Subject: A heavy handling robot for our catalogue

We sell handling cells to foundries, forges and press shops. Our customers lift castings and loaded crates between machines, and we now want our own floor-standing six-axis robot arm for this. We expect to sell 300 a year.

It must carry 130 kg with the wrist centre 2,139 mm from the base axis. The fourth and fifth joints must each hold 721 N m from the load, and the last 294 N m. Joint speeds, from base to tool, are 140, 110, 140, 175, 175 and 255°/s. Loads are set down straight behind the robot from either side, so the base needs ±180°. The wrist must bend ±110°, and the two wrist rolls need ±300°. Repeatability should be ±0.1 mm.

The arm may weigh 850 kg at most, for our customers' cranes. It works in dust and spray, to IP54. Our cabinet supplies 400 V drives and 15 kW. Our floor plate has eight M20 threads, at 206 and 156 mm from its centre lines, two near each corner. Grippers fit ISO 9409-1-125-6-M10. Customers also want an 8 mm air line and a 12-core signal line near the forearm.

A runaway turn of the base must not break the main structure. A fitter must be able to change any motor without taking the arm apart, and to restore the zero position on site with hand tools.

The arm without its cabinet should cost us under €30,000 to build. We are a medium-sized machine builder with sheet-metal, welding, paint, gear-cutting, turning and milling departments. We buy from moulders, forges, extruders, hardening and grinding shops, and from iron, steel, light-alloy, die-casting and lost-wax foundries.

**Design reasoning**

The joints are J1 (base) to J6 (tool).

**What 130 kg at full reach asks**

1. **Shoulder and elbow loads.** The payload weighs 1,275 N. Its allowed 721 N m at the wrist puts its centre 565 mm from the J5 axis. With the arm level:
   - J2 carries 1,275 × 1.86 + 721 = 3,090 N m from the load. The links add about 2,900, an estimate to be tested, so J2 needs about 6,000 N m.
   - J3 carries 1,275 × 0.96 + 721 = 1,945 N m, and about 2,600 with the links.

2. **Link lengths.** J2 stands 280 mm ahead of J1 and the lower arm is 900 mm. The wrist centre lies 925 mm along the forearm and 255 mm above J3, which is 959.5 mm in a straight line. Together that makes 2,139 mm.

**Holding the arm up without a balancer**

3. **J2 and J3 driven at the joint.** A parallel link could move the J3 motor and reducer down to the shoulder. They weigh 47 kg, so this saves J2 only 47 × 9.81 × 0.9 = 415 N m, and it adds a link, bearings and limits on travel. A balancer would relieve J2 too, but J2 holds the load without one. Both lose on cost.

4. **A one-sided lower arm.** A forked arm needs a second hub and bearing at each end. The reducers' angular-contact main bearings take the side moment, so one ductile-iron channel, 192 mm wide at the waist, can replace the fork. Its stress and twist have yet to be worked out. Its open side carries the harness.

5. **Motors and reducers.** Bought two-stage cycloidal reducers serve as both gearing and joint bearing. Rated joint torque is motor torque × ratio × 0.8:

| Axis | Motor, N m | Ratio | Rated, N m | Needed, N m |
|---|---|---|---|---|
| J1 | 18.6 | 135 | 2,010 | see below |
| J2 | 35 | 241 | 6,750 | 6,000 |
| J3 | 18.6 | 201 | 2,990 | 2,600 |
| J4 | 9.5 | 117 | 890 | 721 |
| J5 | 9.5 | 108 | 820 | 721 and the fork's weight |
| J6 | 9.5 | 65 | 490 | 294 |

   J1 carries no gravity load. The stretched arm's inertia is about 1,300 kg m² (estimated), so its peak of 4,860 N m gives 3.7 rad/s² and full speed in 0.65 s. J3's motor turns fastest, at 140 / 6 × 201 = 4,690 rpm, under its 5,000. J2's brake holds 42 × 241 = 10,100 N m. Three motor sizes cover six axes, which helps the price.

**A wrist that rolls without winding cables**

6. **Wrist motors on the elbow.** Motors in the wrist would need cables through J4, and those would limit the rolls. Two 9 kg motors at the wrist centre would also load J3 with 18 × 9.81 × 0.96 = 170 N m, out of 390 to spare. So two tubes and a rod run inside one another through the forearm, and no cable passes J4. The price is a coupled wrist: the controller must cancel the turns that one axis gives another.

7. **Gears ahead of the reducers.** The 0.16 mm of backlash at J4's gear, on a radius of 93 mm, is divided by 53. At the load's centre it leaves 0.16 / 93 / 53 × 565 = 0.02 mm. J5 also has a mitre pair, and leaves (0.16 / 87 + 0.16 / 32.5) / 57 × 565 = 0.07 mm, which finer shimming can cut.

8. **Gears without grinding.** Case-hardened, ground gears would wear longer but need two outside steps. The worst spur tooth, on J1's pinion, sees 1,500 N and about 80 MPa in bending. Its flanks see 190 × 2.5 × √(1,500 / (25 × 60) × 138 / 108) = 540 MPa, where tempered 42CrMo4 bears about 700. We therefore hob all spur gears from pre-tempered 42CrMo4, with the teeth cut last. The mitre gears are bought hardened.

9. **Room to pull a motor.** J5's gear has 87 teeth and J4's has 93. J4's pinion then passes J5's gear with 135 − 44 − 89 = 2 mm to spare, and its motor comes out alone.

**A full turn, and then a stop**

10. **Hollow base joint.** A harness outside the base would wind round it. J1's motor therefore stands off centre and drives a hollow 108-tooth gear through a 30-tooth pinion. Fourteen lines, packed to 42 mm, rise through a tube of 66 mm bore.

11. **Sliding stop.** A fixed stop uses up part of the circle. Here a dog on the turret pushes a slider 28 mm. Both horns are 24 mm wide, so the dog ends 4 mm past centre, about 1° beyond 180°. A 32 × 3 mm steel tube then folds at about 100 kN over 41 mm and absorbs 4.1 kJ. The moving arm holds about 3.9 kJ. Both figures are estimates. TPU pads stop J2 and J3.

12. **Zeroing.** Every axis has a pair of pin holes. J1's lower hole is reamed in the base itself, so a crash on the stop cannot move it.

**Metal where the weight matters**

13. **Sand castings.** At 300 a year, patterns pay back and die-casting tools for pieces this large do not. Base, turret, lower arm and elbow are iron, which is stiff and cheap. Forearm, neck and fork are A356 aluminium, because their weight acts at the longest levers. The forearm's tube is 141 mm across with an 11 mm wall. Even J3's whole peak of 4,900 N m gives 4.9 × 10⁶ / 135,600 = 36 MPa there, where sand-cast A356-T6 endures about 60.

**Making**

- Iron and aluminium castings: sand cast, then milled and bored. Draft is 1.2° on most walls, with 3 mm of stock on most machined faces.
- Gears and shafts: turned, then hobbed, broached or keyway-milled.
- Stop dog, cradle, slider and zeroing block: sawn and milled. All but the slider have reamed dowel holes.
- Connector box, clamps and brackets: laser cut, and bent or welded where needed.
- Bought: motors, reducers, mitre gears, bearings, seals, coupling, plugs and screws.

**Assembly and service**

1. Stand the base on an open trestle. Fit the J1 stop, then the reducer with its cable tube and hollow gear.
2. Lower the turret on and screw it up from below. Add the J1 motor.
3. Fit the J2 reducer and motor, then the lower arm.
4. Hang the elbow with its J3 drive already in place.
5. Screw on the forearm with its gears. Slide in the neck with its shafts, then add the three wrist motors.
6. Fit the fork, cross shafts, J5 and J6 reducers, covers and tool flange.
7. Lay the harness into its six clamps. It has free loops at J2 and J3, and the air and signal lines end at a bracket beside the forearm.
8. Fit the connector box, fill with oil and grease, then zero with pins.

**Check against the brief**

Two changes required below before release are not yet in the model: it still has the 4.1 kJ stop, and it lacks the J2 and J3 locks.

- Payload and reach: met by the link lengths and the drives' calculated torque, with J2 at about 89% of its rating. The link weights need confirming, and the lower arm's stress and twist must be worked out before release.
- Wrist torques: met, 890, 820 and 490 N m rated. Only 99 / 9.81 / 0.212 = 48 kg at the tool face would use up J5's spare 99 N m, and the fork's side weighs far less.
- Speeds: met by motor speed, except that the 15 kW cap keeps J2 below 110°/s when it lifts the stretched load. Cycle time is to be tested, under that cap. This miss stays open: the cabinet must supply more, or the buyer must be asked whether slower lifts will do.
- Travel: met, base ±180°, bend ±125°, rolls ±360°.
- Repeatability: to be tested.
- Mass: met, 770 kg against 850.
- IP54: to be tested. Joints have lip seals and O-rings, and the connector box has a gasket.
- Supply: met, as the controller caps what the drives draw at 15 kW. The motor ratings add up to 15.8 kW, 0.8 kW too much if all run at rating together. To lift the stretched load at full speed, J2 alone needs 6,000 / 0.8 / 241 = 31 N m at 4,420 rpm, or 14.4 kW. That leaves next to nothing for losses and the other axes, so the cap slows such lifts.
- Floor plate: met, eight 22 mm holes at 206 and 156 mm.
- Gripper: met. Threads, 80 mm recess, pin and 160 mm rim fit. A 145 mm rim would save about 0.6 kg, but tools that centre on the rim would sit 7.5 mm loose all round. The J6 zeroing gauge steps 6 mm, from the fork's radius of 86 mm to the flange's 80.
- Air and signals: met, an 8 mm tube and 12 cores.
- Runaway turn: missed. Left running, the motor can reach 5,000 rpm, which turns the base at 5,000 / 135 × 6 = 222°/s, and the arm then holds 3.9 × (222 / 140)² = 9.8 kJ. A separate speed monitor in the cabinet therefore reads J1's speed on its motor cable and cuts the drive just above 140°/s. Below that the drive can still push while the tube folds, and at its peak it adds 4,860 × 0.041 / 0.237 = 840 J, where the tube has only 0.2 kJ in hand. Before release, dog, slider, tube and cradle must take at least 6 kJ, a quarter over 3.9 + 0.84 because the inertia is a guess. How has to be worked out. Over the same 41 mm a thicker tube would push with 6 / 0.041 = 146 kN. That brakes the arm with 146 × 0.237 = 35 kN m instead of 24, most of it as a side moment on J2's main bearing, and the limits of the J2 and J3 bearings and of the lower arm must be checked even for the 24. A longer tube pushes no harder, but the drive then adds more: the tube must fold 66 mm and take 6.6 kJ, a quarter over 3.9 + 4.86 × 0.066 / 0.237 = 5.25. It also needs a longer cradle and a wider seat on the base. The inertia must be confirmed and the stop crash-tested. The load alone makes 130 × 2.70² = 950 of the 1,300 kg m², so the 6 kJ may have to rise. The tube is replaced after a crash.
- Motor change: missed for J2 and J3. Every motor comes out without taking the arm apart, but the brakes are in the motors, so the arm must be propped first. A loose prop could let it fall on the fitter, so before release J2 and J3 each need a bolted steel lock that fits wherever a dead motor has left the joint. Where such a lock bolts on has to be worked out, and how it holds 6,000 N m at J2 and 2,600 at J3 if the load is still in the gripper. For a wrist motor the gripper comes off.
- Zeroing on site: met, with an 8 mm pin at J1 and gauges with two 6 mm pins elsewhere.
- Cost: not costed. Quotes must be set against the €30,000 before release. Shared motors, sand castings, unground gears and the missing balancer serve it. Unground gears may wear sooner, which an endurance run must show.

design.py (build123d, millimetres) builds the pieces and their assembly, and ends with product, the parts list, where each made piece names the folder of its shop programs. Its other words: bodies: what moves as one, the first standing still; joins: how the copies of a body hold; joints: a tree, each at 0 in the pose drawn; stops: copies that meet at the end of a range; couples: gears, screws, belts and cables; followers: pushed along until they touch; cables: drawn only; order: each copy with the way it comes from, and how far; show: about six seconds of the product at work; stands: false if it is held, hung or bolted down; mounted: what a wall, door or bench holds; pushed: stays until it is moved on; yearly: how many are made in a year; spec: the ratings, loads, sizes and flows of such a product; drives: what moves each axis; tools: tool points with their payload; tolerances: datums, sizes and fits that matter, by piece. Part 1 of 5:

FILE: design.py
"""Six-axis handling robot: 130 kg at a reach of 2139 mm, with a one-sided lower arm and a shaft-driven wrist."""

import math
from collections import namedtuple
from functools import cache

from build123d import *


# ---------------------------------------------------------------- axes
# Each link is drawn with x forward, y to the robot's left and z up.
SHOULDER_OUT, SHOULDER_UP = 280, 560  # J1 to J2
LOWER_ARM = 900  # J2 to J3
ELBOW_UP = 255  # J3 to the forearm's line
FOREARM = 925  # J3 to the wrist centre, along that line
FLANGE_OUT = 212  # wrist centre to the tool face
SWING, LEAN, RISE, BEND = 12, 27, 37, 124  # J1 to the left, lower arm back, forearm above level, wrist down

BASE = Rot(0, 0, -90)
TURRET = BASE * Rot(0, 0, SWING)
ARM = TURRET * Pos(SHOULDER_OUT, 0, SHOULDER_UP) * Rot(0, -LEAN, 0)
ELBOW = ARM * Pos(0, 0, LOWER_ARM) * Rot(0, LEAN - RISE, 0)
NECK = ELBOW * Pos(FOREARM, 0, ELBOW_UP)
WRIST = NECK * Rot(0, BEND, 0)

# ---------------------------------------------------------------- shop standards
DRAFT = 1.2  # degrees, on cast walls
STOCK = 3  # on cast faces that are machined
LEAD = 0.8  # lead-in of milled seats
REAM_ROOM = 0.5  # drilled beyond a reamer
EDGE = 0.5  # chamfer of turned edges
PLAY = 0.04  # off a spigot or a shaft that slides into its seat
WIDE_PLAY = 0.1  # off the large pilots: of the reducers, the forearm and the J2 motor
SNUG = 0.01  # on a shaft under a bearing or a keyed hub, and off a bearing's seat
FINE = 0.005  # the same on shafts up to 15: k5
SLIP, DOWEL_ZONE = 0.03, 0.03  # where a pair of pressed dowels slides in: oversize of the reamer, and position tolerance of the holes
PIN_PRESS = 0.025  # on the shank of a diamond pin: p6
BACKLASH = 0.16
CORD, CORD_WIDE, CORD_DEEP = 2.5, 3.4, 2  # O-rings and their grooves: squeezed 20%, filled 72%
PITCH = {3: 0.5, 4: 0.7, 5: 0.8, 6: 1, 8: 1.25, 10: 1.5, 12: 1.75, 16: 2, 20: 2.5}
TAP_DRILL = {3: 2.5, 4: 3.3, 5: 4.2, 6: 5, 8: 6.8, 10: 8.5, 12: 10.2, 16: 14}
CLEAR = {3: 3.4, 4: 4.5, 5: 5.5, 6: 6.6, 8: 9, 10: 11, 12: 13.5, 16: 17.5, 20: 22}
HEAD = {3: 5.5, 4: 7, 5: 8.5, 6: 10, 8: 13, 10: 16, 12: 18, 16: 24, 20: 30}
HEX_KEY = {3: 2.5, 4: 3, 5: 4, 6: 5, 8: 6, 10: 8, 12: 10, 16: 14, 20: 17}

# Machined features. Each place has its z pointing out of the metal.
Land = namedtuple("Land", "at w h r over root", defaults=(None, 10, 12, 0))  # a milled flat, round if it has no h; root rounds the foot of its walls
Seat = namedtuple("Seat", "at d depth lead", defaults=(LEAD,))  # a bore with its lead-in
Groove = namedtuple("Groove", "at d width")  # for a circlip in a bore
Kidney = namedtuple("Kidney", "at pcd spans width depth")  # curved slots for groups of screw heads
Track = namedtuple("Track", "at line")  # the groove of an O-ring, along the outline of a sketch
Tapped = namedtuple("Tapped", "places m depth fine", defaults=(None,))
Drilled = namedtuple("Drilled", "places d depth sink sunk", defaults=(0, 0))
Reamed = namedtuple("Reamed", "places d depth")
Key = namedtuple("Key", "b h length shaft_depth hub_depth")  # DIN 6885 A
Gear = namedtuple("Gear", "module teeth z0 z1")


def facing(way, x=0, y=0, z=0):
    """A place whose z points along one of the link's axes."""
    z_dir = {"X": Vector(1, 0, 0), "Y": Vector(0, 1, 0), "Z": Vector(0, 0, 1)}[way[1]] * (1 if way[0] == "+" else -1)
    return Plane((x, y, z), (0, 0, 1) if way[1] == "X" else (1, 0, 0), z_dir).location


def up(z):
    return Pos(0, 0, z)


def polar(r, angle):
    return r * math.cos(math.radians(angle)), r * math.sin(math.radians(angle))


def evenly(count, first=0):
    return [first + 360 * k / count for k in range(count)]


def grouped(middles, count, step):
    return [middle + step * (k - (count - 1) / 2) for middle in middles for k in range(count)]


OVER = Rot(180, 0, 0)


def ring(at, pcd, angles, z=0, over=False):
    """Places on a bolt circle, z above at; over turns them to face the other way."""
    return [at * Pos(*polar(pcd / 2, a), z) * (OVER if over else Location()) for a in angles]


def spots(at, points):
    return [at * Pos(x, y) for x, y in points]


def corners(w, h):
    return [(x * w / 2, y * h / 2) for x in (-1, 1) for y in (-1, 1)]


def centres(gear, pinion):
    return gear.module * (gear.teeth + pinion.teeth) / 2


# ---------------------------------------------------------------- bought drives
# Two-stage cycloidal reducers with their own angular-contact main bearings and lip seals. z = 0 is the output face;
# the flange lies from -seat to -seat + thick; most is the torque allowed in speeding up, N m; kg is that of case, output and input.
Reducer = namedtuple("Reducer", "ratio most flange body carrier length seat thick case_pcd case_m case_angles out_pcd out_m out_angles pilot pilot_h shaft kg")
J1 = Reducer(37.5, 7840, 424, 360, 344, 110, 67, 32, 388, 16, evenly(16, 11.25), 290, 16, grouped((77, 197, 317), 5, 11), 240, 6, 124, (16, 65, 6.5))
J2 = Reducer(241, 12250, 304, 260, 240, 128, 76, 30, 282, 12, evenly(20, 9), 204, 16, grouped((90, 210, 330), 6, 14.5), 150, 6, 56, (12, 41, 2.2))
J3 = Reducer(201, 4900, 238, 198, 184, 104, 60, 25, 218, 10, evenly(16, 11.25), 156, 12, grouped((90, 210, 330), 5, 15), 110, 5, 56, (5.8, 18.5, 1.4))
J4 = Reducer(53, 1500, 186, 160, 148, 62, 44, 18, 173, 6, evenly(16, 11.25), 130, 8, evenly(12), 80, 4, 66, (2.3, 6.2, 1.2))
J5 = Reducer(57, 1500, 190, 160, 148, 56, 52, 14, 178, 6, grouped((120, 240), 8, 12) + grouped((-24, 24), 2, 12), 96, 10, grouped((-75, 75), 5, 25), 72, 4, 48, (2.7, 6.2, 0.8))
J6 = Reducer(65, 735, 168, 132, 118, 56, 24, 14, 152, 6, evenly(12, 15), 100, 8, evenly(12, 15), 70, 4, 20, (2, 4.4, 0.17))
DOWELS = {J1.flange: ([257], 12, 30), J2.flange: ([270], 12, 30), J3.flange: ([270], 10, 28), J4.flange: ([15], 10, 28), J5.flange: ([0], 10, 28), J6.flange: ([180], 8, 24)}  # angles, diameter, length
DOWEL_IN = 15  # of that length lies in the reducer


def dowel_holes(r, face):
    """In the link that lies on a reducer's output."""
    angles, d, length = DOWELS[r.flange]
    return Reamed(ring(face, r.out_pcd, angles, over=True), d, length - DOWEL_IN + 0.5)


def zero_hole(axis, angle, r, z):
    """A radial pin hole. Each joint has one on either side, and a gauge with two pins drops into the pair at the zeroing angle"""
    return Reamed([axis * Rot(0, 0, angle) * facing("+X", r, 0, z)], 6, 7)


# AC servo motors for 400 V, with brake and absolute encoder; rated, peak and holds (the brake) are in N m. kw is their continuous
# power, at 1500 rpm; they run to 5000 rpm for the seconds of a move. z = 0 is the flange's face, and the shaft points to +z.
Motor = namedtuple("Motor", "kw rated peak holds socket square pilot pcd m flange stator brake cap_d cap shaft collar tip key kg")
KEY_35, KEY_22 = Key(10, 8, 50, 5, 3.3), Key(6, 6, 20, 3.5, 2.8)
BIG = Motor(5.5, 35, 87, 42, 40, 220, 200, 235, 12, 20, 145, 195, 150, 280, 35, 21, 79, KEY_35, 36)
MIDDLE = Motor(2.9, 18.6, 45, 22, 40, 180, 114.3, 200, 12, 18, 130, 180, 124, 228, 35, 21, 79, KEY_35, 21)
SMALL = Motor(1.5, 9.5, 28, 12, 23, 130, 110, 145, 8, 12, 110, 160, 96, 200, 22, 15, 43, KEY_22, 9)
PILOT_H = 4
SIGNAL_SOCKET, SOCKET_H = 17, 22  # circular connectors: M40 or M23 for power, M17 for signals

# ---------------------------------------------------------------- sizes of the base
FOOT, FOOT_WAIST, FOOT_T, FOOT_R = 472, 444, 30, 52
ANCHOR_FAR, ANCHOR_NEAR, ANCHOR_SEAT = 206, 156, 28
BASE_R, BASE_WALL, BASE_TOP = 217, 20, 203
DUCT_X, DUCT_W, DUCT_H, DUCT_WALL = -275, 236, 168, 24
J1_FACE = up(BASE_TOP + J1.seat)
J1_Z = J1_FACE.position.Z
ANCHORS = [(x * a, y * b) for a, b in ((ANCHOR_FAR, ANCHOR_NEAR), (ANCHOR_NEAR, ANCHOR_FAR)) for x in (-1, 1) for y in (-1, 1)]
BASE_BLENDS = [(10, (-BASE_R, 0, DUCT_H)), (6, (*polar(BASE_R, -73), FOOT_T))]  # the drum, to duct and foot
BASE_SOLE = Land(facing("-Z", -20), FOOT + 80, FOOT + 40)
BASE_RIM = Land(up(BASE_TOP), 2 * BASE_R + 10)
BASE_SEAT = Seat(up(BASE_TOP), J1.body, 44)
BASE_CASE_HOLES = Tapped(ring(J1_FACE, J1.case_pcd, J1.case_angles, -J1.seat), J1.case_m, 27)
ANCHOR_SPOTS = [Land(at, 38) for at in spots(up(ANCHOR_SEAT), ANCHORS)]
ANCHOR_HOLES = Drilled(spots(up(ANCHOR_SEAT), ANCHORS), CLEAR[20], FOOT_T)
FOOT_PINS = Drilled(spots(up(FOOT_T), corners(396, 396)), 9, FOOT_T + 6)  # they hold the casting while it is machined
BUTTRESS_X, BUTTRESS = -210, [(-222, -144), (-240, 162)]  # the duct's end is widened for the J1 stop, and on the left for the zeroing hole
DUCT_FACE = Land(facing("-X", DUCT_X, 0, DUCT_H / 2), DUCT_H + 30, 2 * BUTTRESS[1][1] + 10)
BOX_MID, DUCT_SCREW_Y = 98, 108
DUCT_AT = facing("-X", DUCT_X, 0, BOX_MID)
DUCT_HOLES = Tapped(spots(DUCT_AT, corners(80, 2 * DUCT_SCREW_Y)), 8, 16)
EARTH_HOLE = Tapped(spots(DUCT_AT, [(0, -DUCT_SCREW_Y)]), 6, 14)
ENTRY_RECESS = Land(DUCT_AT * up(-4), 116, 200, 12, 6)  # for the rubber cable entry
CLAMP_SCREWS = [(-15, -42), (15, -42)]
BASE_CLAMP = facing("-Z", -142, 0, 106)  # under a shelf in the drum: the fixed end of the length that J1 twists
BASE_CLAMP_HOLES = Tapped(spots(BASE_CLAMP, CLAMP_SCREWS), 8, 20)
# The J1 stop stands on the duct. One degree beyond 180 either way, the turret's dog has pushed the slider's crush tube against an ear of the cradle.
# The tube folds at about 100 kN over 41 mm, and so takes the 3.9 kJ of the stretched, loaded arm at full speed; it is renewed afterwards.
# With the drive still pushing, that is not enough: before release the stop must take at least 6 kJ
CRADLE_AT, CRADLE_L, CRADLE_W, CRADLE_H = Pos(-246, 0, DUCT_H - 2), 276, 55, 40
CRADLE_SCREWS, CRADLE_PINS, CRADLE_DOWEL = corners(33, 244), [(0, -122), (0, 122)], (16, 40)  # the dowels take the blow; each is shut in between two blind holes
CRADLE_LAND = Land(CRADLE_AT * Pos(-6, 0), CRADLE_W + 15, CRADLE_L + 58)
CRADLE_THREADS = Tapped(spots(CRADLE_AT, CRADLE_SCREWS), 10, 24)
CRADLE_DOWEL_HOLES = Reamed(spots(CRADLE_AT, CRADLE_PINS), CRADLE_DOWEL[0] + SLIP, CRADLE_DOWEL[1] / 2 + 0.5)
ZERO_PIN_D, ZERO_PIN_R = 8, 289  # J1's zeroing hole is reamed in the casting, in one set-up with the reducer's seat
BASE_ZERO = Reamed([Pos(*polar(ZERO_PIN_R, 150), CRADLE_AT.position.Z)], ZERO_PIN_D, 14)

# ---------------------------------------------------------------- sizes of the turret
DRUM_R, DRUM_FAR = 176, 142
TURRET_WALL = 18
DECK_R, DECK_TOP, DECK_SIDE = 212, 322, -215
DOME_R, DOME_TOP = 138, 412
J1_GEAR, J1_PINION = Gear(2, 108, 6, 32), Gear(2, 30, 31, 59)
J1_CENTRES = centres(J1_GEAR, J1_PINION)
J1_MOTOR_ANGLE, J1_MOTOR_Z = 125, 430
J1_MOTOR_SEAT = Rot(0, 0, J1_MOTOR_ANGLE) * Pos(J1_CENTRES, 0, J1_MOTOR_Z)
J2_Y, J2_MOTOR_Y = -112, 70
J2_IN_TURRET = facing("-Y", SHOULDER_OUT, J2_Y, SHOULDER_UP)
J2_MOTOR_SEAT = facing("+Y", SHOULDER_OUT, J2_MOTOR_Y, SHOULDER_UP)
TUBE_D, TUBE_TOP_D, TUBE_BORE = 80, 78, 66
PAD, PAD_H, PAD_R, PAD_GRIP = 58, 48, 12, 20
FRONT_PAD, REAR_PAD = facing("+X", 200, -104, 311), facing("+Z", 4, -108, 408)
DOG, DOG_SCREWS, DOG_DOWEL = facing("-Z", 237, 0, 287), [(0, -38), (0, 38)], (20, 40)  # under the shoulder
ZERO_BLOCK_R = 279
ZERO_ZONE = 0.015  # position tolerance of the zeroing block's dowel holes
ZERO_BLOCK = Rot(0, 0, 225) * facing("-Z", ZERO_BLOCK_R, 0, J1_Z)
ZERO_PIN, ZERO_SCREWS, ZERO_DOWELS, ZERO_DOWEL = [(ZERO_PIN_R - ZERO_BLOCK_R, 0)], [(1, -9), (1, 9)], [(-13, -9), (-13, 9)], (6, 20)
TURRET_CLAMP = facing("+Z", 22, -212, DECK_TOP - 4) * Rot(0, 0, 180)
LEAD_CLAMP = facing("-X", 66, -12, 510) * Rot(0, 0, 180)  # on the neck, over the cable tube: it holds the leads of the J1 and J2 motors
LANE = Rot(0, 0, J1_MOTOR_ANGLE + 90) * Pos(0, -4, DOME_TOP - 1)  # the harness lies in it, under the lower arm's sweep
LANE_W, LANE_DROP, LANE_WALL = 84, 18, 12  # its outer end is sunk, so that the arm clears the harness through the rear pad's whole stroke
SADDLE, SADDLE_SCREWS = LANE * Pos(122, -1, -LANE_DROP), [(0, -29), (0, 29)]
TURRET_BLENDS = [
    (8, (-97, -98, 324)), (8, (99, -96, 324)),  # dome to deck
    (10, (99, 142, 323)), (8, (152, -84, 324)), (5, (208, 41, 282)),  # neck and front lug to deck
    (3, (-10, -213, 281)), (3, (100, -213, 318)), (3, (-120, -213, 318)), (3, (178, -34, 344)),  # pads
    (10, (-8, 212, 300)), (10, (-204, 56, 300)), (8, (133, -138, 300)), (5, (130, -167, 300)), (3, (0, 188, 277)),  # the deck's rim
]
TURRET_SOLE = Land(J1_FACE * OVER, 380)
TURRET_PILOT = Seat(J1_FACE * OVER, J1.pilot, 10)
TURRET_OUT_HOLES = Tapped(ring(J1_FACE, J1.out_pcd, J1.out_angles, over=True), J1.out_m, 27)
TURRET_DOWEL = dowel_holes(J1, J1_FACE)
DOG_LAND, DOG_HOLES = Land(DOG * Pos(4, 0), 52, 130), Tapped(spots(DOG, DOG_SCREWS), 16, 31)
DOG_DOWEL_HOLE = Reamed([DOG], DOG_DOWEL[0], DOG_DOWEL[1] / 2 + 0.5)
ZERO_LAND, ZERO_SPOT = Land(facing("-Z", -188, -188, J1_Z), 76, 76), Land(ZERO_BLOCK * OVER * up(DECK_TOP - 6 - J1_Z), 46)
ZERO_HOLES = Drilled(spots(ZERO_SPOT.at, ZERO_SCREWS), CLEAR[8], 50)
ZERO_PIN_WAY = Drilled(spots(ZERO_SPOT.at, ZERO_PIN), CLEAR[ZERO_PIN_D], 50)
ZERO_DOWEL_HOLES = Reamed(spots(ZERO_BLOCK, ZERO_DOWELS), ZERO_DOWEL[0], ZERO_DOWEL[1] / 2 + 0.5)
J2_ZERO = zero_hole(J2_IN_TURRET, 162, DRUM_R, -92)
SERVICE_HOLE = Drilled([facing("-Z", *polar(J1.case_pcd / 2, 205), J1_Z - 6)], HEAD[J1.case_m] + 1, 62)  # J1's case screws are drawn through it one by one, with the base anchored
LANE_LAND, SADDLE_HOLES = Land(LANE * Pos(80, 0), 130, LANE_W, over=30), Tapped(spots(SADDLE, SADDLE_SCREWS), 6, 11)
LANE_STEP = Land(LANE * Pos(110, 0, -LANE_DROP), 70, LANE_W, over=LANE_DROP + 1)
J1_MOTOR_LAND = Land(J1_MOTOR_SEAT, MIDDLE.square + 8, MIDDLE.square + 8)
J1_MOTOR_PILOT = Seat(J1_MOTOR_SEAT, MIDDLE.pilot, 30)
J1_MOTOR_HOLES = Tapped(ring(J1_MOTOR_SEAT, MIDDLE.pcd, evenly(4, 45)), MIDDLE.m, 20)
TUBE_LAND = Land(up(DOME_TOP - 4), 88, over=30)
TUBE_SEAT = Seat(TUBE_LAND.at, TUBE_TOP_D, 22)
REAR_PAD_LAND = Land(REAR_PAD, PAD + 12, PAD + 12)
FRONT_PAD_LAND = Land(facing("-Y", FRONT_PAD.position.X + 20, -70, 311), 40, 110, over=80)
TURRET_PAD_HOLES = [Tapped([FRONT_PAD], 10, 18), Tapped([REAR_PAD], 10, 18)]
TURRET_CLAMP_LAND = Land(TURRET_CLAMP * Pos(0, -18), 64, 84)
BAND_RELIEF = Land(TURRET_CLAMP * up(-2), 24, 44)
TURRET_CLAMP_HOLES = Tapped([*spots(TURRET_CLAMP, CLAMP_SCREWS), *spots(LEAD_CLAMP, CLAMP_SCREWS)], 8, 16)
LEAD_CLAMP_LAND = Land(facing("-Y", LEAD_CLAMP.position.X - 12, 60, LEAD_CLAMP.position.Z), 24, 76, over=64)
J2_CASE_LAND = Land(J2_IN_TURRET * up(-J2.seat), 2 * DRUM_R + 4, over=6)
J2_SEAT = Seat(J2_CASE_LAND.at, J2.body, 38)
J2_CASE_HOLES = Tapped(ring(J2_CASE_LAND.at, J2.case_pcd, J2.case_angles), J2.case_m, 24)
J2_MOTOR_LAND = Land(J2_MOTOR_SEAT, 297, over=6)
J2_MOTOR_PILOT = Seat(J2_MOTOR_SEAT, BIG.pilot, 6)
J2_MOTOR_HOLES = Tapped(ring(J2_MOTOR_SEAT, BIG.pcd, evenly(4, 45)), BIG.m, 20)
J2_GREASE_WAYS = Drilled(ring(J2_MOTOR_SEAT, 150, evenly(6), -12), 9, 26)
LIFT_LAND = Land(facing("-Y", -10, DECK_SIDE, 298), 300, 80)
LIFT_HOLES = [Tapped(spots(LIFT_LAND.at, [(-110, 0), (110, 0)]), 16, 24), Tapped(spots(LIFT_LAND.at, [(-32, 0), (32, 0)]), 12, 20)]  # for transport brackets, and further dogs that narrow the range of J1
FAR_LIFT_LANDS = [Land(facing("+Y", x, -DECK_SIDE, 298), 82, 70) for x in (-164, 86)]  # for the other side's bracket
FAR_LIFT_HOLES = [Tapped([land.at * Pos(math.copysign(16, way * land.at.position.X), 0) for land in FAR_LIFT_LANDS], m, depth) for way, m, depth in ((1, 16, 24), (-1, 12, 20))]
HOIST_HOLE = Tapped([Pos(SHOULDER_OUT, -18, SHOULDER_UP + DRUM_R - 0.5)], 16, 27)  # for an eyebolt
DECK_USER_HOLES = Tapped([*(facing("-Y", x, DECK_SIDE + 2, 306) for x in (-182, -160)), facing("-Y", 184, -139, 311)], 6, 9)
TURRET_VENT = Tapped([Plane((375, 100, 388), (0, 1, 0), (0.75, 0, -0.66)).location], 16, 25, 1.5)
J1_INLET = Tapped([Rot(0, 0, 135) * facing("+X", J1.flange / 2, 0, J1.thick / 2 - J1.seat)], 10, 10, 1)  # in the reducer's flange
J1_PORT = Tapped([facing("-X", -204, 76, 362)], 10, 22, 1)  # the grease rises through the reducer and leaves here, below the vent
J2_PORT = Tapped([facing("-Y", SHOULDER_OUT, 22, SHOULDER_UP) * Rot(0, 0, 140) * facing("+X", DRUM_R - 0.5)], 10, 26, 1)  # grease from the hub's port comes out here

# ---------------------------------------------------------------- sizes of the lower arm
ARM_HALF, ARM_RIM = 96, 24
HUB_2_R, HUB_3_R = 169, 131
ARM_PARTING, ARM_OUTER, ARM_OUTER_LOW = -127, -205, -172
ARM_INNER = [(180, -42), (320, -54), (490, -57), (615, -72), (720, -94), (790, -104)]  # z, y
CHANNEL_FLOOR, RIB_FLOOR, ARM_RIB = -140, -122, 14
CHANNEL_ENDS, HUB_3_FOOT = (HUB_2_R - 19, HUB_3_R - 12), 143  # radii about the hubs. The J3 hub slopes out to its foot, which leaves a wall of 18 to the skirt's core
J3_Y = -160
J2_IN_ARM, J3_IN_ARM = facing("-Y", 0, J2_Y, 0), facing("-Y", 0, J3_Y, LOWER_ARM)
HUB_2_T, HUB_3_T = 34, 24  # under the screw heads
ARM_CLAMPS = [facing("-Y", x, -174, z) * Rot(0, 0, 90) for x, z in ((14, 214), (-8, 610))]
ARM_BLENDS = [
    (10, (96, -136, 235)), (8, (-108, -112, 755)), (6, (71, -177, 610)), (6, (35, -140, 214)),  # lugs and clamp pads
    (5, (-122, -156, 0)), (8, (-96, -191, LOWER_ARM)), (6, (0, CHANNEL_FLOOR, LOWER_ARM - HUB_3_FOOT)),  # dishes, and the foot of the J3 hub
]
HUB_2_LAND, HUB_3_LAND = Land(J2_IN_ARM * OVER, J2.body + 8, over=6), Land(J3_IN_ARM * OVER, J3.body + 8, over=6)
HUB_2_PILOT, HUB_3_PILOT = Seat(HUB_2_LAND.at, J2.pilot, J2.pilot_h + 2), Seat(HUB_3_LAND.at, J3.pilot, J3.pilot_h + 2)
HUB_2_HOLES = Drilled(ring(J2_IN_ARM, J2.out_pcd, J2.out_angles, HUB_2_T), CLEAR[J2.out_m], HUB_2_T + 2)
HUB_3_HOLES = Drilled(ring(J3_IN_ARM, J3.out_pcd, J3.out_angles, HUB_3_T), CLEAR[J3.out_m], HUB_3_T + 2)
HUB_2_SLOTS = Kidney(J2_IN_ARM * up(HUB_2_T), J2.out_pcd, list(zip(J2.out_angles[::6], J2.out_angles[5::6])), 28, 12)
HUB_3_SLOTS = Kidney(J3_IN_ARM * up(HUB_3_T), J3.out_pcd, list(zip(J3.out_angles[::5], J3.out_angles[4::5])), 22, 9)
HUB_2_DOWEL, HUB_3_DOWEL = dowel_holes(J2, J2_IN_ARM), dowel_holes(J3, J3_IN_ARM)
HUB_2_PORT = Tapped([J2_IN_ARM * Pos(9, -54, HUB_2_T + 10)], 10, 14, 1)
HUB_3_PORT = Tapped([J3_IN_ARM * Pos(-18, -36, HUB_3_T + 7)], 10, 14, 1)
HUB_GREASE_WAYS = [Drilled(HUB_2_PORT.places, 9, HUB_2_T + 10), Drilled(HUB_3_PORT.places, 9, HUB_3_T + 7)]
ARM_CLAMP_LANDS = [Land(at * Pos(0, -24), 66, 62, over=8) for at in ARM_CLAMPS]
ARM_CLAMP_HOLES = Tapped([p for at in ARM_CLAMPS for p in spots(at, CLAMP_SCREWS)], 8, 16)
ARM_ZEROS = [zero_hole(J2_IN_ARM, 162, HUB_2_R - 0.5, -58), zero_hole(J3_IN_ARM, 180, HUB_3_R, 10)]

# ---------------------------------------------------------------- sizes of the elbow housing
ROOT_X, ROOT_R, ROOT_T, ROOT_PILOT, ROOT_PCD = 245, 145, 19, 200, 244
ELBOW_R, ELBOW_NEAR, ELBOW_FAR, GEAR_CASE_R = 132, -72, 106, 112
ELBOW_TOP, BAY_TOP = 172, 156
J3_MOTOR_Y, WRIST_MOTOR_X, J6_MOTOR_X = -22, 154, 95
# The wrist's gears dip in oil, and reach 15 m/s at top speed. All spur gears are cut from quenched and tempered bar, teeth and splines last,
# The J5 gear is the smaller, so that the J4 pinion passes clear of it on its way in
J4_GEAR, J4_PINION = Gear(2, 93, 0, 13), Gear(2, 42, 28, 42)
J5_GEAR, J5_PINION = Gear(2, 87, 0, 13), Gear(2, 46, 12, 26)
J4_CENTRES, J5_CENTRES = centres(J4_GEAR, J4_PINION), centres(J5_GEAR, J5_PINION)
J3_IN_ELBOW = facing("-Y", 0, J3_Y, 0)
J3_MOTOR_SEAT = facing("+Y", 0, J3_MOTOR_Y, 0)


def on_line(x):
    """A place on the forearm's line, facing the wrist."""
    return facing("+X", x, 0, ELBOW_UP)


J4_MOTOR_SEAT = facing("-X", WRIST_MOTOR_X, J4_CENTRES, ELBOW_UP)
J5_MOTOR_SEAT = facing("-X", WRIST_MOTOR_X, 0, ELBOW_UP + J5_CENTRES)
J6_MOTOR_SEAT = facing("-X", J6_MOTOR_X, 0, ELBOW_UP)
FOLD_PAD, BACK_PAD = facing("-Z", 190, -131, 138), facing("-X", 72, -143, 167)
ELBOW_BLENDS = [
    (5, (-87, -67, -96)), (8, (240, 71, 127)), (4, (210, -101, 302)), (5, (190, -72, 132)),  # hub, flange, the stay's pad and the stop's lug
    (8, (193, 86, 326)), (8, (193, 90, 188)), (8, (191, 70, 342)), (3, (191, -70, 342)), (3, (218, -112, 259)),  # gear case
]
J3_CASE_LAND = Land(J3_IN_ELBOW * up(-J3.seat), 2 * ELBOW_R + 2, over=6)
J3_SEAT = Seat(J3_CASE_LAND.at, J3.body, 34)
J3_CASE_HOLES = Tapped(ring(J3_CASE_LAND.at, J3.case_pcd, J3.case_angles), J3.case_m, 20)
J3_MOTOR_LAND = Land(J3_MOTOR_SEAT, MIDDLE.square + 6, MIDDLE.square + 6, over=6)
J3_MOTOR_PILOT = Seat(J3_MOTOR_SEAT, MIDDLE.pilot, 6)
J3_MOTOR_HOLES = Tapped(ring(J3_MOTOR_SEAT, MIDDLE.pcd, evenly(4, 45)), MIDDLE.m, 20)
J3_GREASE_WAYS = Drilled(ring(J3_MOTOR_SEAT, 90, evenly(6), -12), 9, 20)
J3_PORT = Tapped([facing("-X", 1.2 - ELBOW_R, -56)], 10, 20, 1)  # grease from the hub's port comes out here
J3_PORT_WAY = Drilled(J3_PORT.places, 9, 34)
ROOT_LAND = Land(on_line(ROOT_X), 2 * ROOT_R + 8)
ROOT_SEAT = Seat(ROOT_LAND.at, ROOT_PILOT, 16)
ROOT_HOLES = Tapped(ring(ROOT_LAND.at, ROOT_PCD, evenly(10)), 12, 18)
ROOT_LEDGE = 31  # behind the joint face: solid iron all round, so that these holes stay blind
ROOT_RING = 212  # bore of the O-ring inside the screws
ROOT_DOWEL = Reamed(ring(ROOT_LAND.at, ROOT_PCD, [162]), 10, 12)
WRIST_MOTOR_LANDS = [Land(J4_MOTOR_SEAT * Pos(7, 6), 146, 148), Land(J5_MOTOR_SEAT * Pos(8, 0), 149, 160), Land(J6_MOTOR_SEAT * Pos(2, 0), 136, 140)]
WRIST_MOTOR_PILOTS = [Seat(J4_MOTOR_SEAT, SMALL.pilot, 16), Seat(J5_MOTOR_SEAT, SMALL.pilot, 16), Seat(J6_MOTOR_SEAT, SMALL.pilot, 6)]
WRIST_MOTOR_HOLES = [Tapped(ring(seat.at, SMALL.pcd, evenly(4, 45)), SMALL.m, 15) for seat in WRIST_MOTOR_PILOTS]
ELBOW_PORTS = Tapped(spots(facing("-X", WRIST_MOTOR_X - 4, 0, ELBOW_UP), [(-25, -85), (25, -85)]), 10, 10, 1)  # oil in and out
ELBOW_PORT_WAYS = Drilled(ELBOW_PORTS.places, 8, 30)
ELBOW_PAD_LANDS = [Land(facing("-Y", FOLD_PAD.position.X, -100, FOLD_PAD.position.Z - 15), 90, 30, over=80), Land(facing("-Y", BACK_PAD.position.X - 15, -108, BACK_PAD.position.Z), 30, 88, over=80)]
ELBOW_PAD_HOLES = [Tapped([FOLD_PAD], 10, 18), Tapped([BACK_PAD], 10, 18)]
STAY_LAND = Land(facing("-Y", 186, -116, 300), 56, 96, over=8)
STAY_HOLES = Tapped(spots(STAY_LAND.at, [(-4, -22), (-4, 20)]), 8, 14)
USER_LAND = Land(facing("+Y", 200, 204, ELBOW_UP), 110, 160)
USER_HOLES = Tapped(spots(USER_LAND.at, [(0, -48), (0, 48)]), 8, 16)
J3_ZERO = zero_hole(J3_IN_ELBOW, 135, ELBOW_R - 2, -74)

# ---------------------------------------------------------------- sizes of the forearm, drawn along its own z from J3
# Forearm, wrist neck and wrist fork are solution treated and aged to T6 before they are machined
J4_X = 716
NOSE_X = J4_X - J4.seat
FOREARM_SKIN = [(108, ROOT_X + ROOT_T + 1), (86, 286), (75, 320), (72, 380), (71, 460), (70.5, 530), (75, 558), (87, 588), (95, 614), (97, 640), (94, 676)]  # r, z
FOREARM_WALL = 11
PILOT_X = ROOT_X - 6
ROOT_SEAL_X, WEB_SEAL_X = 294, 603  # shoulders of the two seals that keep the tube between them dry
RETAINER_HOLES = Tapped(ring(up(PILOT_X), 120, evenly(3), over=True), 8, 20)
FOREARM_ROOT_HOLES = Drilled(ring(up(ROOT_X + ROOT_T), ROOT_PCD, evenly(10)), CLEAR[12], ROOT_T + 2)
FOREARM_DOWEL = Reamed(ring(up(ROOT_X), ROOT_PCD, [162], over=True), 10, 12)
J4_CASE_HOLES = Tapped(ring(up(NOSE_X), J4.case_pcd, J4.case_angles), J4.case_m, 15)
FOREARM_PORTS = Tapped([Rot(0, 0, a) * facing("+X", 96, 0, 620) for a in (128, 308)], 10, 22, 1)
FOREARM_USER_HOLES = Tapped([Rot(0, 0, a) * facing("+X", 97, 0, z) for a in (76, 92) for z in (612, 634)], 6, 12)
J4_ZERO = zero_hole(Location(), 285, 97, 640)

# ---------------------------------------------------------------- sizes of the wrist neck and fork, about the wrist centre
COLLAR_R, COLLAR_T, COLLAR_GRIP, NECK_R, HEAD_R, HEAD_HALF = 76, 46, 38, 48, 60, 48
COLLAR_X = J4_X - FOREARM
FLANGE_D, FLANGE_T = 160, 22
J4_IN_NECK, J5_FACE, J6_FACE = facing("+X", COLLAR_X), facing("+Y", 0, -HEAD_HALF), facing("+X", FLANGE_OUT - FLANGE_T)
TRUNNION_SEAT, TRUNNION_PCD = 56, 68
COLLAR_HOLES = Drilled(ring(J4_IN_NECK, J4.out_pcd, J4.out_angles, COLLAR_GRIP), CLEAR[J4.out_m], COLLAR_GRIP + 2)
COLLAR_DOWEL, HEAD_DOWEL = dowel_holes(J4, J4_IN_NECK), dowel_holes(J5, J5_FACE)
HEAD_LANDS = [Land(J5_FACE * OVER, J5.body + 8), Land(facing("+Y", 0, HEAD_HALF), 2 * HEAD_R + 6)]  # the first also skims the tube under the reducer
HEAD_SEATS = [Seat(HEAD_LANDS[0].at, J5.pilot, 14), Seat(HEAD_LANDS[1].at, TRUNNION_SEAT, 20)]
HEAD_OUT_HOLES = Tapped(ring(J5_FACE, J5.out_pcd, J5.out_angles, over=True), J5.out_m, 26.5)
TRUNNION_HOLES = Tapped(ring(HEAD_LANDS[1].at, TRUNNION_PCD, evenly(4, 45)), 6, 10)
HEAD_PORTS = Tapped([facing(way, 0, 0, z) for way, z in (("+Z", HEAD_R), ("-Z", -HEAD_R))], 10, 26, 1)
NECK_ZEROS = [zero_hole(J4_IN_NECK, 285, COLLAR_R, 12), zero_hole(facing("+Y"), 270, HEAD_R, 38)]
CHEEK_GAP, WRIST_DRUM_R, NOSE_R = 51, 107, 86
CHEEK_HALF, CHEEK_Y, CHEEK_FLOOR, CHEEK_CORNER = 66, 104, 79.5, 32
CHEEK_GEAR = Gear(2, 50, 8, 22)
CROSS_X = CHEEK_GEAR.module * CHEEK_GEAR.teeth
CROSS_BEARINGS = (36, 60)  # along y
COVER_Y, COVER_T = -118, 10
COVER_SCREWS = [(x, z) for x, half in ((-44, 44), (CROSS_X / 2, 54), (CROSS_X + 44, 44)) for z in (-half, half)]
NECK_BLENDS = [(3, (-37, 0, -47))]  # tube to head
FORK_BLENDS = [(5, (163, 84, 17)), (3, (91, -52, -38)), (3, (90, 52, -37)), (3, (75, -80, -76)), (3, (75, -80, 76))]  # cheeks to nose
J5_CASE_LAND = Land(J5_FACE * up(J5.thick - J5.seat) * OVER, 2 * WRIST_DRUM_R + 2)
J5_SEAT = Seat(J5_CASE_LAND.at, J5.body, 38)
J5_CASE_HOLES = Tapped(ring(J5_FACE, J5.case_pcd, J5.case_angles, J5.thick - J5.seat, over=True), J5.case_m, 16)
J6_CASE_LAND = Land(J6_FACE * up(-J6.seat), 250)
J6_SEAT = Seat(J6_CASE_LAND.at, J6.body, 33)
J6_CASE_HOLES = Tapped(ring(J6_CASE_LAND.at, J6.case_pcd, J6.case_angles), J6.case_m, 12.5)
CHEEK_LAND = Land(facing("+Y", CROSS_X / 2, CHEEK_Y), CROSS_X + 2 * CHEEK_HALF + 20, 2 * CHEEK_HALF + 10)
GEAR_POCKETS = [Seat(facing("+Y", x, CHEEK_Y), 108, CHEEK_Y - CHEEK_FLOOR, 0) for x in (0, CROSS_X)]
SUPPORT_SEAL_Y, SUPPORT_Y = 54, 61.5
SUPPORT_SEAT = Seat(facing("+Y", 0, CHEEK_FLOOR), 100 - SNUG, CHEEK_FLOOR - SUPPORT_SEAL_Y)
CROSS_SEAT = Seat(facing("+Y", CROSS_X, CHEEK_FLOOR), 47 - SNUG, CHEEK_FLOOR - CROSS_BEARINGS[0])
CROSS_WAY = Seat(facing("+Y", CROSS_X, CROSS_BEARINGS[0]), 41, 26, 0)  # milled past the mitre gear's tips
CROSS_GROOVE = Groove(facing("+Y", CROSS_X, CROSS_BEARINGS[1] + 14), 49.5, 1.85)
COVER_HOLES = Tapped(spots(facing("+Y", 0, CHEEK_Y), COVER_SCREWS), 5, 12)
FORK_PORT = Tapped([facing("-Y", 118, -90, 12)], 10, 24, 1)
FORK_OIL_WAYS = Drilled([facing("+Y", CROSS_X + 14, CHEEK_FLOOR, z) for z in (-32, 32)], 8, 58)  # from the cheek to the nose
NOSE_USER_HOLES = Tapped([J6_FACE * Rot(0, 0, a) * facing("+X", NOSE_R, 0, -33) for a in (-3, 3, 27, 33)], 4, 6)
FORK_ZEROS = [zero_hole(facing("+Y"), 180, CHEEK_HALF + 1, 60), zero_hole(J6_FACE, 180, NOSE_R, -34)]


# ---------------------------------------------------------------- modelling helpers
def spun(*points):
    """A solid of revolution about z, through (r, z) points."""
    with BuildPart() as solid:
        with BuildSketch(Plane.XZ):
            with BuildLine():
                Polyline(*points, close=True)
            make_face()
        revolve(axis=Axis.Z)
    return solid.part


def rod(d, z0, z1):
    return spun((0, z0), (d / 2, z0), (d / 2, z1), (0, z1))


def outside_of(d, z0, z1):
    """What a groove takes away, down to this diameter."""
    return spun((d / 2, z0), (d / 2 + 40, z0), (d / 2 + 40, z1), (d / 2, z1))


def drill_point(d):
    return d / 2 / math.tan(math.radians(59))


def reamer_drill(d):
    return d - 0.3 if d < 13 else round(d) - 0.5


def tap_sizes(holes):
    """Pitch, drill and the depth of the drill's full diameter."""
    pitch = holes.fine or PITCH[holes.m]
    return pitch, holes.m - pitch if holes.fine else TAP_DRILL[holes.m], holes.depth + 2.5 * pitch


def kidney_outline(f):
    with BuildSketch() as slots:
        for first, last in f.spans:
            SlotArc(Edge.make_three_point_arc(*(polar(f.pcd / 2, a) for a in (first, (first + last) / 2, last))), f.width)
    return slots.sketch


def track_outline(f):
    with BuildSketch() as band:
        add(offset(f.line, CORD_WIDE / 2, mode=Mode.PRIVATE))
        add(offset(f.line, -CORD_WIDE / 2, mode=Mode.PRIVATE), mode=Mode.SUBTRACT)
    return band.sketch


def cutter(f):
    """What a machined feature takes away, and its places."""
    if isinstance(f, Land):
        with BuildPart() as land:
            with BuildSketch():
                Circle(f.w / 2) if f.h is None else RectangleRounded(f.w, f.h, f.r)
            extrude(amount=f.over)
            if f.root:
                fillet(land.edges().group_by(Axis.Z)[0], f.root)
        return land.part, [f.at]
    if isinstance(f, Seat):
        r = f.d / 2
        mouth = [(r, -f.lead), (r + f.lead, 0), (r + f.lead, 0.5)] if f.lead else [(r, 0.5)]
        return spun((0, -f.depth), (r, -f.depth), *mouth, (0, 0.5)), [f.at]
    if isinstance(f, Groove):
        return rod(f.d, 0, f.width), [f.at]
    if isinstance(f, Kidney):
        return prism(kidney_outline(f), 0, f.depth + 6), [f.at]
    if isinstance(f, Track):
        return prism(track_outline(f), -CORD_DEEP, 0.5), [f.at]
    if isinstance(f, Tapped):
        _, d, deep = tap_sizes(f)
        return spun((0, -deep - drill_point(d)), (d / 2, -deep), (d / 2, -f.depth), (f.m / 2, -f.depth), (f.m / 2, 2), (0, 2)), f.places
    if isinstance(f, Reamed):
        d, deep = reamer_drill(f.d), f.depth + REAM_ROOM
        return spun((0, -deep - drill_point(d)), (d / 2, -deep), (d / 2, -f.depth), (f.d / 2, -f.depth), (f.d / 2, 1), (0, 1)), f.places
    mouth = [(f.d / 2, -f.sunk), (f.sink / 2, -f.sunk), (f.sink / 2, 2)] if f.sink else [(f.d / 2, 2)]
    return spun((0, -f.depth - drill_point(f.d)), (f.d / 2, -f.depth), *mouth, (0, 2)), f.places


def machine(*features):
    """Cuts the features from the part that is being built."""
    add([tool.moved(at) for tool, places in map(cutter, features) for at in places], mode=Mode.SUBTRACT)


def outline(*points):
    """A polygon through (x, y), or (x, y, radius) at a rounded corner."""
    with BuildSketch() as flat:
        with BuildLine():
            Polyline(*[p[:2] for p in points], close=True)
        make_face()
        for p in points:
            if len(p) == 3:
                fillet(flat.vertices().sort_by_distance(p[:2])[0], p[2])
    return flat.sketch


def disc(r, x=0, y=0):
    with BuildSketch() as flat:
        with Locations((x, y)):
            Circle(r)
    return flat.sketch


def block(x0, x1, y0, y1, r):
    return outline((x0, y0, r), (x1, y0, r), (x1, y1, r), (x0, y1, r))


def prism(sketch, z0, z1, edge=0):
    """The sketch raised along z, its top edge rounded."""
    with BuildPart() as solid:
        with BuildSketch(Plane.XY.offset(z0)):
            add(sketch)
        extrude(amount=z1 - z0)
        if edge:
            fillet(solid.edges().group_by(Axis.Z)[-1], edge)
    return solid.part


def drawn(sketch, y0, y1, edges=(0, 0), parting=0, draft=DRAFT):
    """A cast lump with this side view (x, z), drawn from the parting to y0 and y1, with its two rims rounded."""
    with BuildPart() as lump:
        for y, edge in zip((y0, y1), edges):
            if y != parting:
                side = Plane((0, parting, 0), (1, 0, 0), (0, math.copysign(1, y - parting), 0))
                with BuildSketch(side):
                    add(mirror(sketch, Plane.XZ, mode=Mode.PRIVATE) if y > parting else sketch)
                extrude(amount=abs(y - parting), taper=draft)
                if edge:
                    fillet(lump.faces().sort_by(Axis.Y)[-1 if y > parting else 0].edges(), edge)
    return lump.part


def roofed(solid, across, low, high, pull):
    """The solid between two faces that lean in from the parting by the draft."""
    lean, (a, p) = 300 * math.tan(math.radians(DRAFT)), (Vector(*(float(n == k) for k in "XYZ")) for n in (across, pull))
    with BuildPart() as lump:
        with BuildSketch(Plane((0, 0, 0), a, a.cross(p))):
            add(outline((low, 0), (low + lean, -300), (high - lean, -300), (high, 0), (high - lean, 300), (low + lean, 300)))
        extrude(amount=1000, both=True)
        add(solid, mode=Mode.INTERSECT)
    return lump.part


def blend(body, blends):
    """Rounds inside corners of the casting that is being built. Each is its radius and a point near it."""
    for radius, near in blends:
        fillet(body.edges().sort_by_distance(near)[0], radius)


def cast(body, cores):
    """Starts the part that is being built as a raw casting."""
    add(body)
    add(cores, mode=Mode.SUBTRACT)


# ---------------------------------------------------------------- base
@cache
def base_body():
    half, waist, lobe = FOOT / 2, FOOT_WAIST / 2, ANCHOR_NEAR - 26
    corner = [(waist, lobe - 30, 60), (half, lobe, 30), (half, half, FOOT_R), (lobe, half, 30), (lobe - 30, waist, 60)]
    top, duct_half, back = BASE_TOP + STOCK, DUCT_W / 2 + 4, DUCT_X - 6
    right, left = ([(-100, side * duct_half, 6), (BUTTRESS_X, side * duct_half, 10), (x, y, 12), (back, y, 8)] for side, (x, y) in zip((-1, 1), BUTTRESS))
    with BuildPart() as body:
        with BuildSketch(Plane.XY.offset(-STOCK)):
            add(outline(*[(x * c - y * s, x * s + y * c, r) for c, s in ((1, 0), (0, 1), (-1, 0), (0, -1)) for x, y, r in corner]))
        extrude(amount=FOOT_T + STOCK, taper=2)
        fillet(body.edges().group_by(Axis.Z)[-1], 4)
        add(spun((0, 10), (BASE_R, 10), (BASE_R - 3.5, top), (0, top)))
        with BuildPart() as duct:
            with BuildSketch(Plane.XY.offset(-STOCK)):
                add(outline(*right[::-1], *left))
            extrude(amount=DUCT_H + STOCK, taper=1)
            fillet(duct.edges().group_by(Axis.Z)[-1], 4)
        blend(body, BASE_BLENDS)
    return body.part


@cache
def base_cores():
    r, seat = BASE_R - BASE_WALL, J1.body / 2 - STOCK
    room = spun((0, -40), (r - 3, -40), (r, -STOCK), (r - 3, 140), (seat, 164), (seat, BASE_TOP + STOCK), (seat - 3, BASE_TOP + 30), (0, BASE_TOP + 30))
    with BuildPart() as core:
        add(room)
        with BuildSketch(Plane.YZ.offset(DUCT_X - 40)):
            add(block(DUCT_WALL - DUCT_W / 2, DUCT_W / 2 - DUCT_WALL, 46, DUCT_H - DUCT_WALL, 16))
        extrude(amount=170)
        with Locations(BASE_CLAMP):
            add(prism(block(-26, 26, -170, -22, 8), -16, 0), mode=Mode.SUBTRACT)
    return [core.part]


@cache
def make_base():
    with BuildPart() as base:
        cast(base_body(), base_cores())
        machine(BASE_SOLE, BASE_RIM, BASE_SEAT, BASE_CASE_HOLES, *ANCHOR_SPOTS, ANCHOR_HOLES, FOOT_PINS, DUCT_FACE, ENTRY_RECESS, DUCT_HOLES, EARTH_HOLE)
        machine(CRADLE_LAND, CRADLE_THREADS, CRADLE_DOWEL_HOLES, BASE_ZERO, BASE_CLAMP_HOLES)
    return base.part

# ---------------------------------------------------------------- turret
def shoulder_outline(inset=0):
    """Side view of the shoulder drum and the neck that carries it."""
    r = DRUM_R - inset
    rear, crown, front = (Vector(SHOULDER_OUT, SHOULDER_UP) + Vector(*polar(r, a)) for a in (172, 80, -22))
    toe, heel = Vector(196 - inset, J1_Z + 8 + inset), Vector(20 + inset, J1_Z + 8 + inset)
    with BuildSketch() as flat:
        with BuildLine():
            ThreePointArc(rear, crown, front)
            TangentArc(front, toe, tangent=polar(1, -112))
            Polyline(toe, heel, (heel.X, DOME_TOP - 10 - inset))
            TangentArc(rear, (heel.X, DOME_TOP - 10 - inset), tangent=polar(1, 262))
        make_face()
    return flat.sketch


def motor_block_plan(inset=0):
    i = inset
    return outline((-206 + i, 0), (-202 + i, 146 - i / 2, 40 - i), (-76 - i / 2, 244 - i, 40 - i), (-30, 244 - i, 40 - i), (62 - i, 112, 40), (66 - i, 0), (40 - i, -26 + i, 20), (-186 + i / 2, -34 + i, 30 - i))


@cache
def turret_body():
    sole, case_y = J1_Z + 3, J2_Y + J2.seat
    with BuildSketch() as deck:
        Circle(DECK_R)
        add(outline((DECK_SIDE - 6, 0), (DECK_SIDE, DECK_SIDE + 2, 10), (128, DECK_SIDE + 2, 8), (133, -100), (0, 0)))
        add(outline((190, -62), (260, -50), (260, -260), (128, -260), (133, -138), (186, -136)), mode=Mode.SUBTRACT)
    with BuildPart() as body:
        add(roofed(prism(deck.sketch, sole - 1, DECK_TOP + 8), "Z", sole, DECK_TOP + 4, "Y"))
        add(roofed(rod(376, 250, 300), "Z", J1_Z - 6, 320, "Y"))
        add(roofed(prism(disc(DOME_R), 300, DOME_TOP + 2, 14), "Z", 280, DOME_TOP + 2, "Y"))
        add(roofed(prism(motor_block_plan(), sole - 1, J1_MOTOR_Z + 7, 10), "Z", sole + 2, J1_MOTOR_Z + 7, "Y"))
        add(drawn(shoulder_outline(), case_y + 2, DRUM_FAR, (0, 10)))
        add(drawn(disc(DRUM_R - 3, SHOULDER_OUT, SHOULDER_UP), case_y - STOCK, 0))
        add(drawn(block(150, FRONT_PAD.position.X + 6, 279, 345, 8), -139, 0, (5, 0)))  # lugs of the two stop pads
        add(drawn(block(-33, 41, 300, DOME_TOP + 3, 8), -146, 0, (6, 0)))
        add(drawn(block(DECK_SIDE - 4, -158, J1_Z - 7, 300, 6), DECK_SIDE + 1, 0))  # foot of the zeroing block
        for x0, x1 in ((-142, -98), (-62, 42), (78, 122)):  # pads for the transport brackets
            add(drawn(block(x0 - 4, x1 + 4, 276, DECK_TOP + 1, 9), DECK_SIDE - STOCK, 0, draft=1.25))
        blend(body, TURRET_BLENDS)
        add(drawn(block(190, 258, DOG.position.Z - STOCK, 334, 5), -53, 53, (4, 4)))  # seat of the stop dog
        clamp_x, _, clamp_z = LEAD_CLAMP.position
        add(drawn(block(clamp_x - STOCK, 120, clamp_z - 27, clamp_z + 27, 4), 0, 56, (0, 3)))  # pad of the leads' clamp
        for land in FAR_LIFT_LANDS:
            add(drawn(block(land.at.position.X - 36, land.at.position.X + 36, 278, 320, 8), 110, STOCK - DECK_SIDE, parting=110))
    return body.part


@cache
def turret_cores():
    case_y, bore = J2_Y + J2.seat, J2.body / 2 - STOCK
    with BuildPart() as room:
        add(spun((0, 225), (J1.pilot / 2 - 7, 225), (J1.pilot / 2 - STOCK, 262), (J1.pilot / 2 - STOCK, 278), (J1.pilot / 2 + 1, 280), (J1.pilot / 2 + 1, 380), (110, 390), (36, 390), (36, 465), (0, 465)))
        add(prism(motor_block_plan(TURRET_WALL), 312, J1_MOTOR_Z - 30, 12))
        with Locations(REAR_PAD):
            add(rod(34, -29, 0), mode=Mode.SUBTRACT)  # keeps the pad's thread out of the grease
        with Locations(LANE_STEP.at):  # the roof under the lane's sunk end, and bosses for the saddle's threads
            reach, half = LANE_STEP.w / 2 + LANE_WALL, LANE_W / 2 + LANE_WALL
            add(prism(block(-reach, reach, -half, half, LANE_STEP.r + LANE_WALL), -LANE_WALL, LANE_DROP), mode=Mode.SUBTRACT)
        with Locations(*SADDLE_HOLES.places):
            add(rod(20, -22, 0), mode=Mode.SUBTRACT)
        with Locations(J1_MOTOR_SEAT):
            add(rod(MIDDLE.pilot - 2 * STOCK, -40, 35))
        with BuildSketch(Plane.XZ.offset(-DRUM_FAR + TURRET_WALL + 4)):
            add(outline((20, 312, 8), (232, 312, 30), (290, 341), (330, 371), (362, 403), (350, 416), (230, 380), (150, 430), (105, 480), (85, 420), (20, 384, 8)))
            with Locations((SHOULDER_OUT, SHOULDER_UP)):
                Circle(DRUM_R - 4, mode=Mode.SUBTRACT)
        extrude(amount=DRUM_FAR - 2 * TURRET_WALL - case_y - 6)
        with Locations(DOG):
            add(prism(block(-18, 18, -56, 56, 16), -50, 0), mode=Mode.SUBTRACT)  # and those of the stop dog
        add(spun((36, 390), (54, 390), (56, 420), (36, 420)), mode=Mode.SUBTRACT)  # boss round the cable tube
    web, back = J2_MOTOR_Y - 32, J2_MOTOR_Y + STOCK
    drum = spun((0, -75), (bore - 4, -75), (bore, case_y - STOCK), (bore, 0), (146, 0), (152, 6), (152, web - 8), (144, web), (50, web), (50, back - 15), (90, back - 15), (97, back - 8), (97, back), (148, back), (153, back + 5), (155, DRUM_FAR), (151, DRUM_FAR + 35), (0, DRUM_FAR + 35))
    return [room.part, facing("+Y", SHOULDER_OUT, 0, SHOULDER_UP) * drum]


@cache
def make_turret():
    with BuildPart() as turret:
        cast(turret_body(), turret_cores())
        machine(TURRET_SOLE, TURRET_PILOT, TURRET_OUT_HOLES, TURRET_DOWEL, DOG_LAND, DOG_HOLES, DOG_DOWEL_HOLE)
        machine(ZERO_LAND, ZERO_SPOT, ZERO_HOLES, ZERO_PIN_WAY, ZERO_DOWEL_HOLES, J2_ZERO, SERVICE_HOLE, LANE_LAND, LANE_STEP, SADDLE_HOLES, BAND_RELIEF)
        machine(J1_MOTOR_LAND, J1_MOTOR_PILOT, J1_MOTOR_HOLES, TUBE_LAND, TUBE_SEAT, REAR_PAD_LAND, TURRET_CLAMP_LAND, LEAD_CLAMP_LAND, TURRET_CLAMP_HOLES)
        machine(J2_CASE_LAND, J2_SEAT, J2_CASE_HOLES, FRONT_PAD_LAND, *TURRET_PAD_HOLES, LIFT_LAND, *LIFT_HOLES)
        machine(J2_MOTOR_LAND, J2_MOTOR_PILOT, J2_MOTOR_HOLES, J2_GREASE_WAYS, TURRET_VENT, J1_PORT, J2_PORT)
        machine(*FAR_LIFT_LANDS, *FAR_LIFT_HOLES, HOIST_HOLE, DECK_USER_HOLES)
    return turret.part


# ---------------------------------------------------------------- lower arm
def arm_outline(inset=0):
    """Side view: two hubs and a waist, joined by tangent arcs. The front flares later than the back."""
    half = ARM_HALF - inset

    def flare(side, hub_z, hub_r, r):
        hub_r, r = hub_r - inset, r + inset
        run = math.copysign(math.sqrt((hub_r + r) ** 2 - (half + r) ** 2), LOWER_ARM / 2 - hub_z)
        share = hub_r / (hub_r + r)
        return (side * half, hub_z + run), (side * (half + r) * share, hub_z + run * share)

    flares = [flare(1, 0, HUB_2_R, 150), flare(-1, 0, HUB_2_R, 600), flare(1, LOWER_ARM, HUB_3_R, 1500), flare(-1, LOWER_ARM, HUB_3_R, 1500)]
    with BuildSketch() as flat:
        with BuildLine():
            for waist, hub in flares:
                TangentArc(waist, hub, tangent=(0, hub[1] - waist[1]))
            Line(flares[0][0], flares[2][0])
            Line(flares[1][0], flares[3][0])
            ThreePointArc(flares[0][1], (0, inset - HUB_2_R), flares[1][1])
            ThreePointArc(flares[2][1], (0, LOWER_ARM + HUB_3_R - inset), flares[3][1])
        make_face()
    return flat.sketch


def arm_web(inset, low_r, high_r):
    """The field between the rims and the two hubs."""
    with BuildSketch() as flat:
        add(arm_outline(inset))
        add(disc(low_r), mode=Mode.SUBTRACT)
        add(disc(high_r, 0, LOWER_ARM), mode=Mode.SUBTRACT)
    return flat.sketch


def pocket(sketch, mouth, floor, draft, edge):
    """A cast pocket, from y = mouth to y = floor."""
    return drawn(sketch, min(mouth, floor), max(mouth, floor), (edge, edge), mouth, draft)


@cache
def arm_body():
    low, high = -HUB_2_R - 20, LOWER_ARM + HUB_3_R + 20
    inner = [(y, z) for z, y in ARM_INNER]
    with BuildPart() as body:
        add(drawn(arm_outline(), ARM_OUTER - 5, inner[0][0] + 5, parting=ARM_PARTING))
        with BuildSketch(Plane.YZ):  # front view: the arm sweeps outward from shoulder to elbow
            with BuildLine():
                Spline(*inner, tangents=((0, 1), (0, 1)))
                Polyline(inner[-1], (inner[-1][0], high), (ARM_OUTER, high), (ARM_OUTER, 380))
                Spline((ARM_OUTER, 380), (ARM_OUTER_LOW, 40), tangents=((0, -1), (0, -1)))
                Polyline((ARM_OUTER_LOW, 40), (ARM_OUTER_LOW, low), (inner[0][0], low), inner[0])
            make_face()
        extrude(amount=250, both=True, mode=Mode.INTERSECT)
        for side, radius in ((-1, 11), (1, 5)):
            skin = [f for f in body.faces() if f.normal_at().Y * side > 0.9]
            fillet([e for f in skin for e in f.edges() if sum(e in g.edges() for g in skin) == 1], radius)
        add(drawn(outline((80, 140), (103, 140), (136, 268, 14), (80, 276)), -136, -54, (7, 10), ARM_PARTING))  # lugs that meet the stop pads
        add(drawn(outline((-90, 690), (-158, 742, 14), (-161, 768, 14), (-100, 826)), -186, -112, (8, 6), ARM_PARTING))

        with BuildSketch() as channel:
            add(arm_web(ARM_RIM, *CHANNEL_ENDS))
            fillet([v for v in channel.vertices() if min(math.hypot(v.X, v.Y - z) - r for z, r in zip((0, LOWER_ARM), CHANNEL_ENDS)) < 0.01], 15)
        with BuildPart(mode=Mode.SUBTRACT):
            add(pocket(channel.sketch, ARM_OUTER - 1, CHANNEL_FLOOR, 4, 9))
            with Locations(J3_IN_ARM):
                face, floor = J3_Y - ARM_OUTER, J3_Y - CHANNEL_FLOOR
                add(spun((0, face + 2), (CHANNEL_ENDS[1] + 2, face + 2), (HUB_3_FOOT, floor - 1), (0, floor - 1)), mode=Mode.SUBTRACT)
            for at in ARM_CLAMPS:
                x, z = at.position.X, at.position.Z
                add(drawn(block(x + 20, x + 100, z - 33, z + 33, 14), at.position.Y - STOCK, ARM_PARTING, (4, 0), ARM_PARTING, 4), mode=Mode.SUBTRACT)
        half, bays = ARM_HALF - ARM_RIM + 2, [190, 330, 470, 610, 750]
        for k, (z0, z1) in enumerate(zip(bays, bays[1:])):  # ribbed inner side
            skew0, skew1 = (0 if k == 0 else 34 * (-1) ** k), (0 if k == 3 else -34 * (-1) ** k)
            bay = outline((-half, z0 - skew0 + ARM_RIB / 2, 16), (half, z0 + skew0 + ARM_RIB / 2, 16), (half, z1 + skew1 - ARM_RIB / 2, 16), (-half, z1 - skew1 - ARM_RIB / 2, 16))
            add(pocket(bay, -40, RIB_FLOOR, 2, 7), mode=Mode.SUBTRACT)
        with Locations(J2_IN_ARM):  # dished hub faces, and the skirt over the J2 reducer
            add(spun((0, HUB_2_T + 10), (122, HUB_2_T + 10), (136, 62), (136, 90), (0, 90)), mode=Mode.SUBTRACT)
            add(spun((0, -STOCK), (146, -STOCK), (153.5, -11), (156, -80), (0, -80)), mode=Mode.SUBTRACT)
        with Locations(J3_IN_ARM):
            add(spun((0, HUB_3_T + 7), (96, HUB_3_T + 7), (107, 47), (0, 47)), mode=Mode.SUBTRACT)
        blend(body, ARM_BLENDS)
    return body.part


@cache
def arm_cores():
    return [J3_IN_ARM * spun((0, -STOCK), (112, -STOCK), (120, -11), (122, -56), (118, -90), (0, -90))]  # the skirt over the J3 reducer
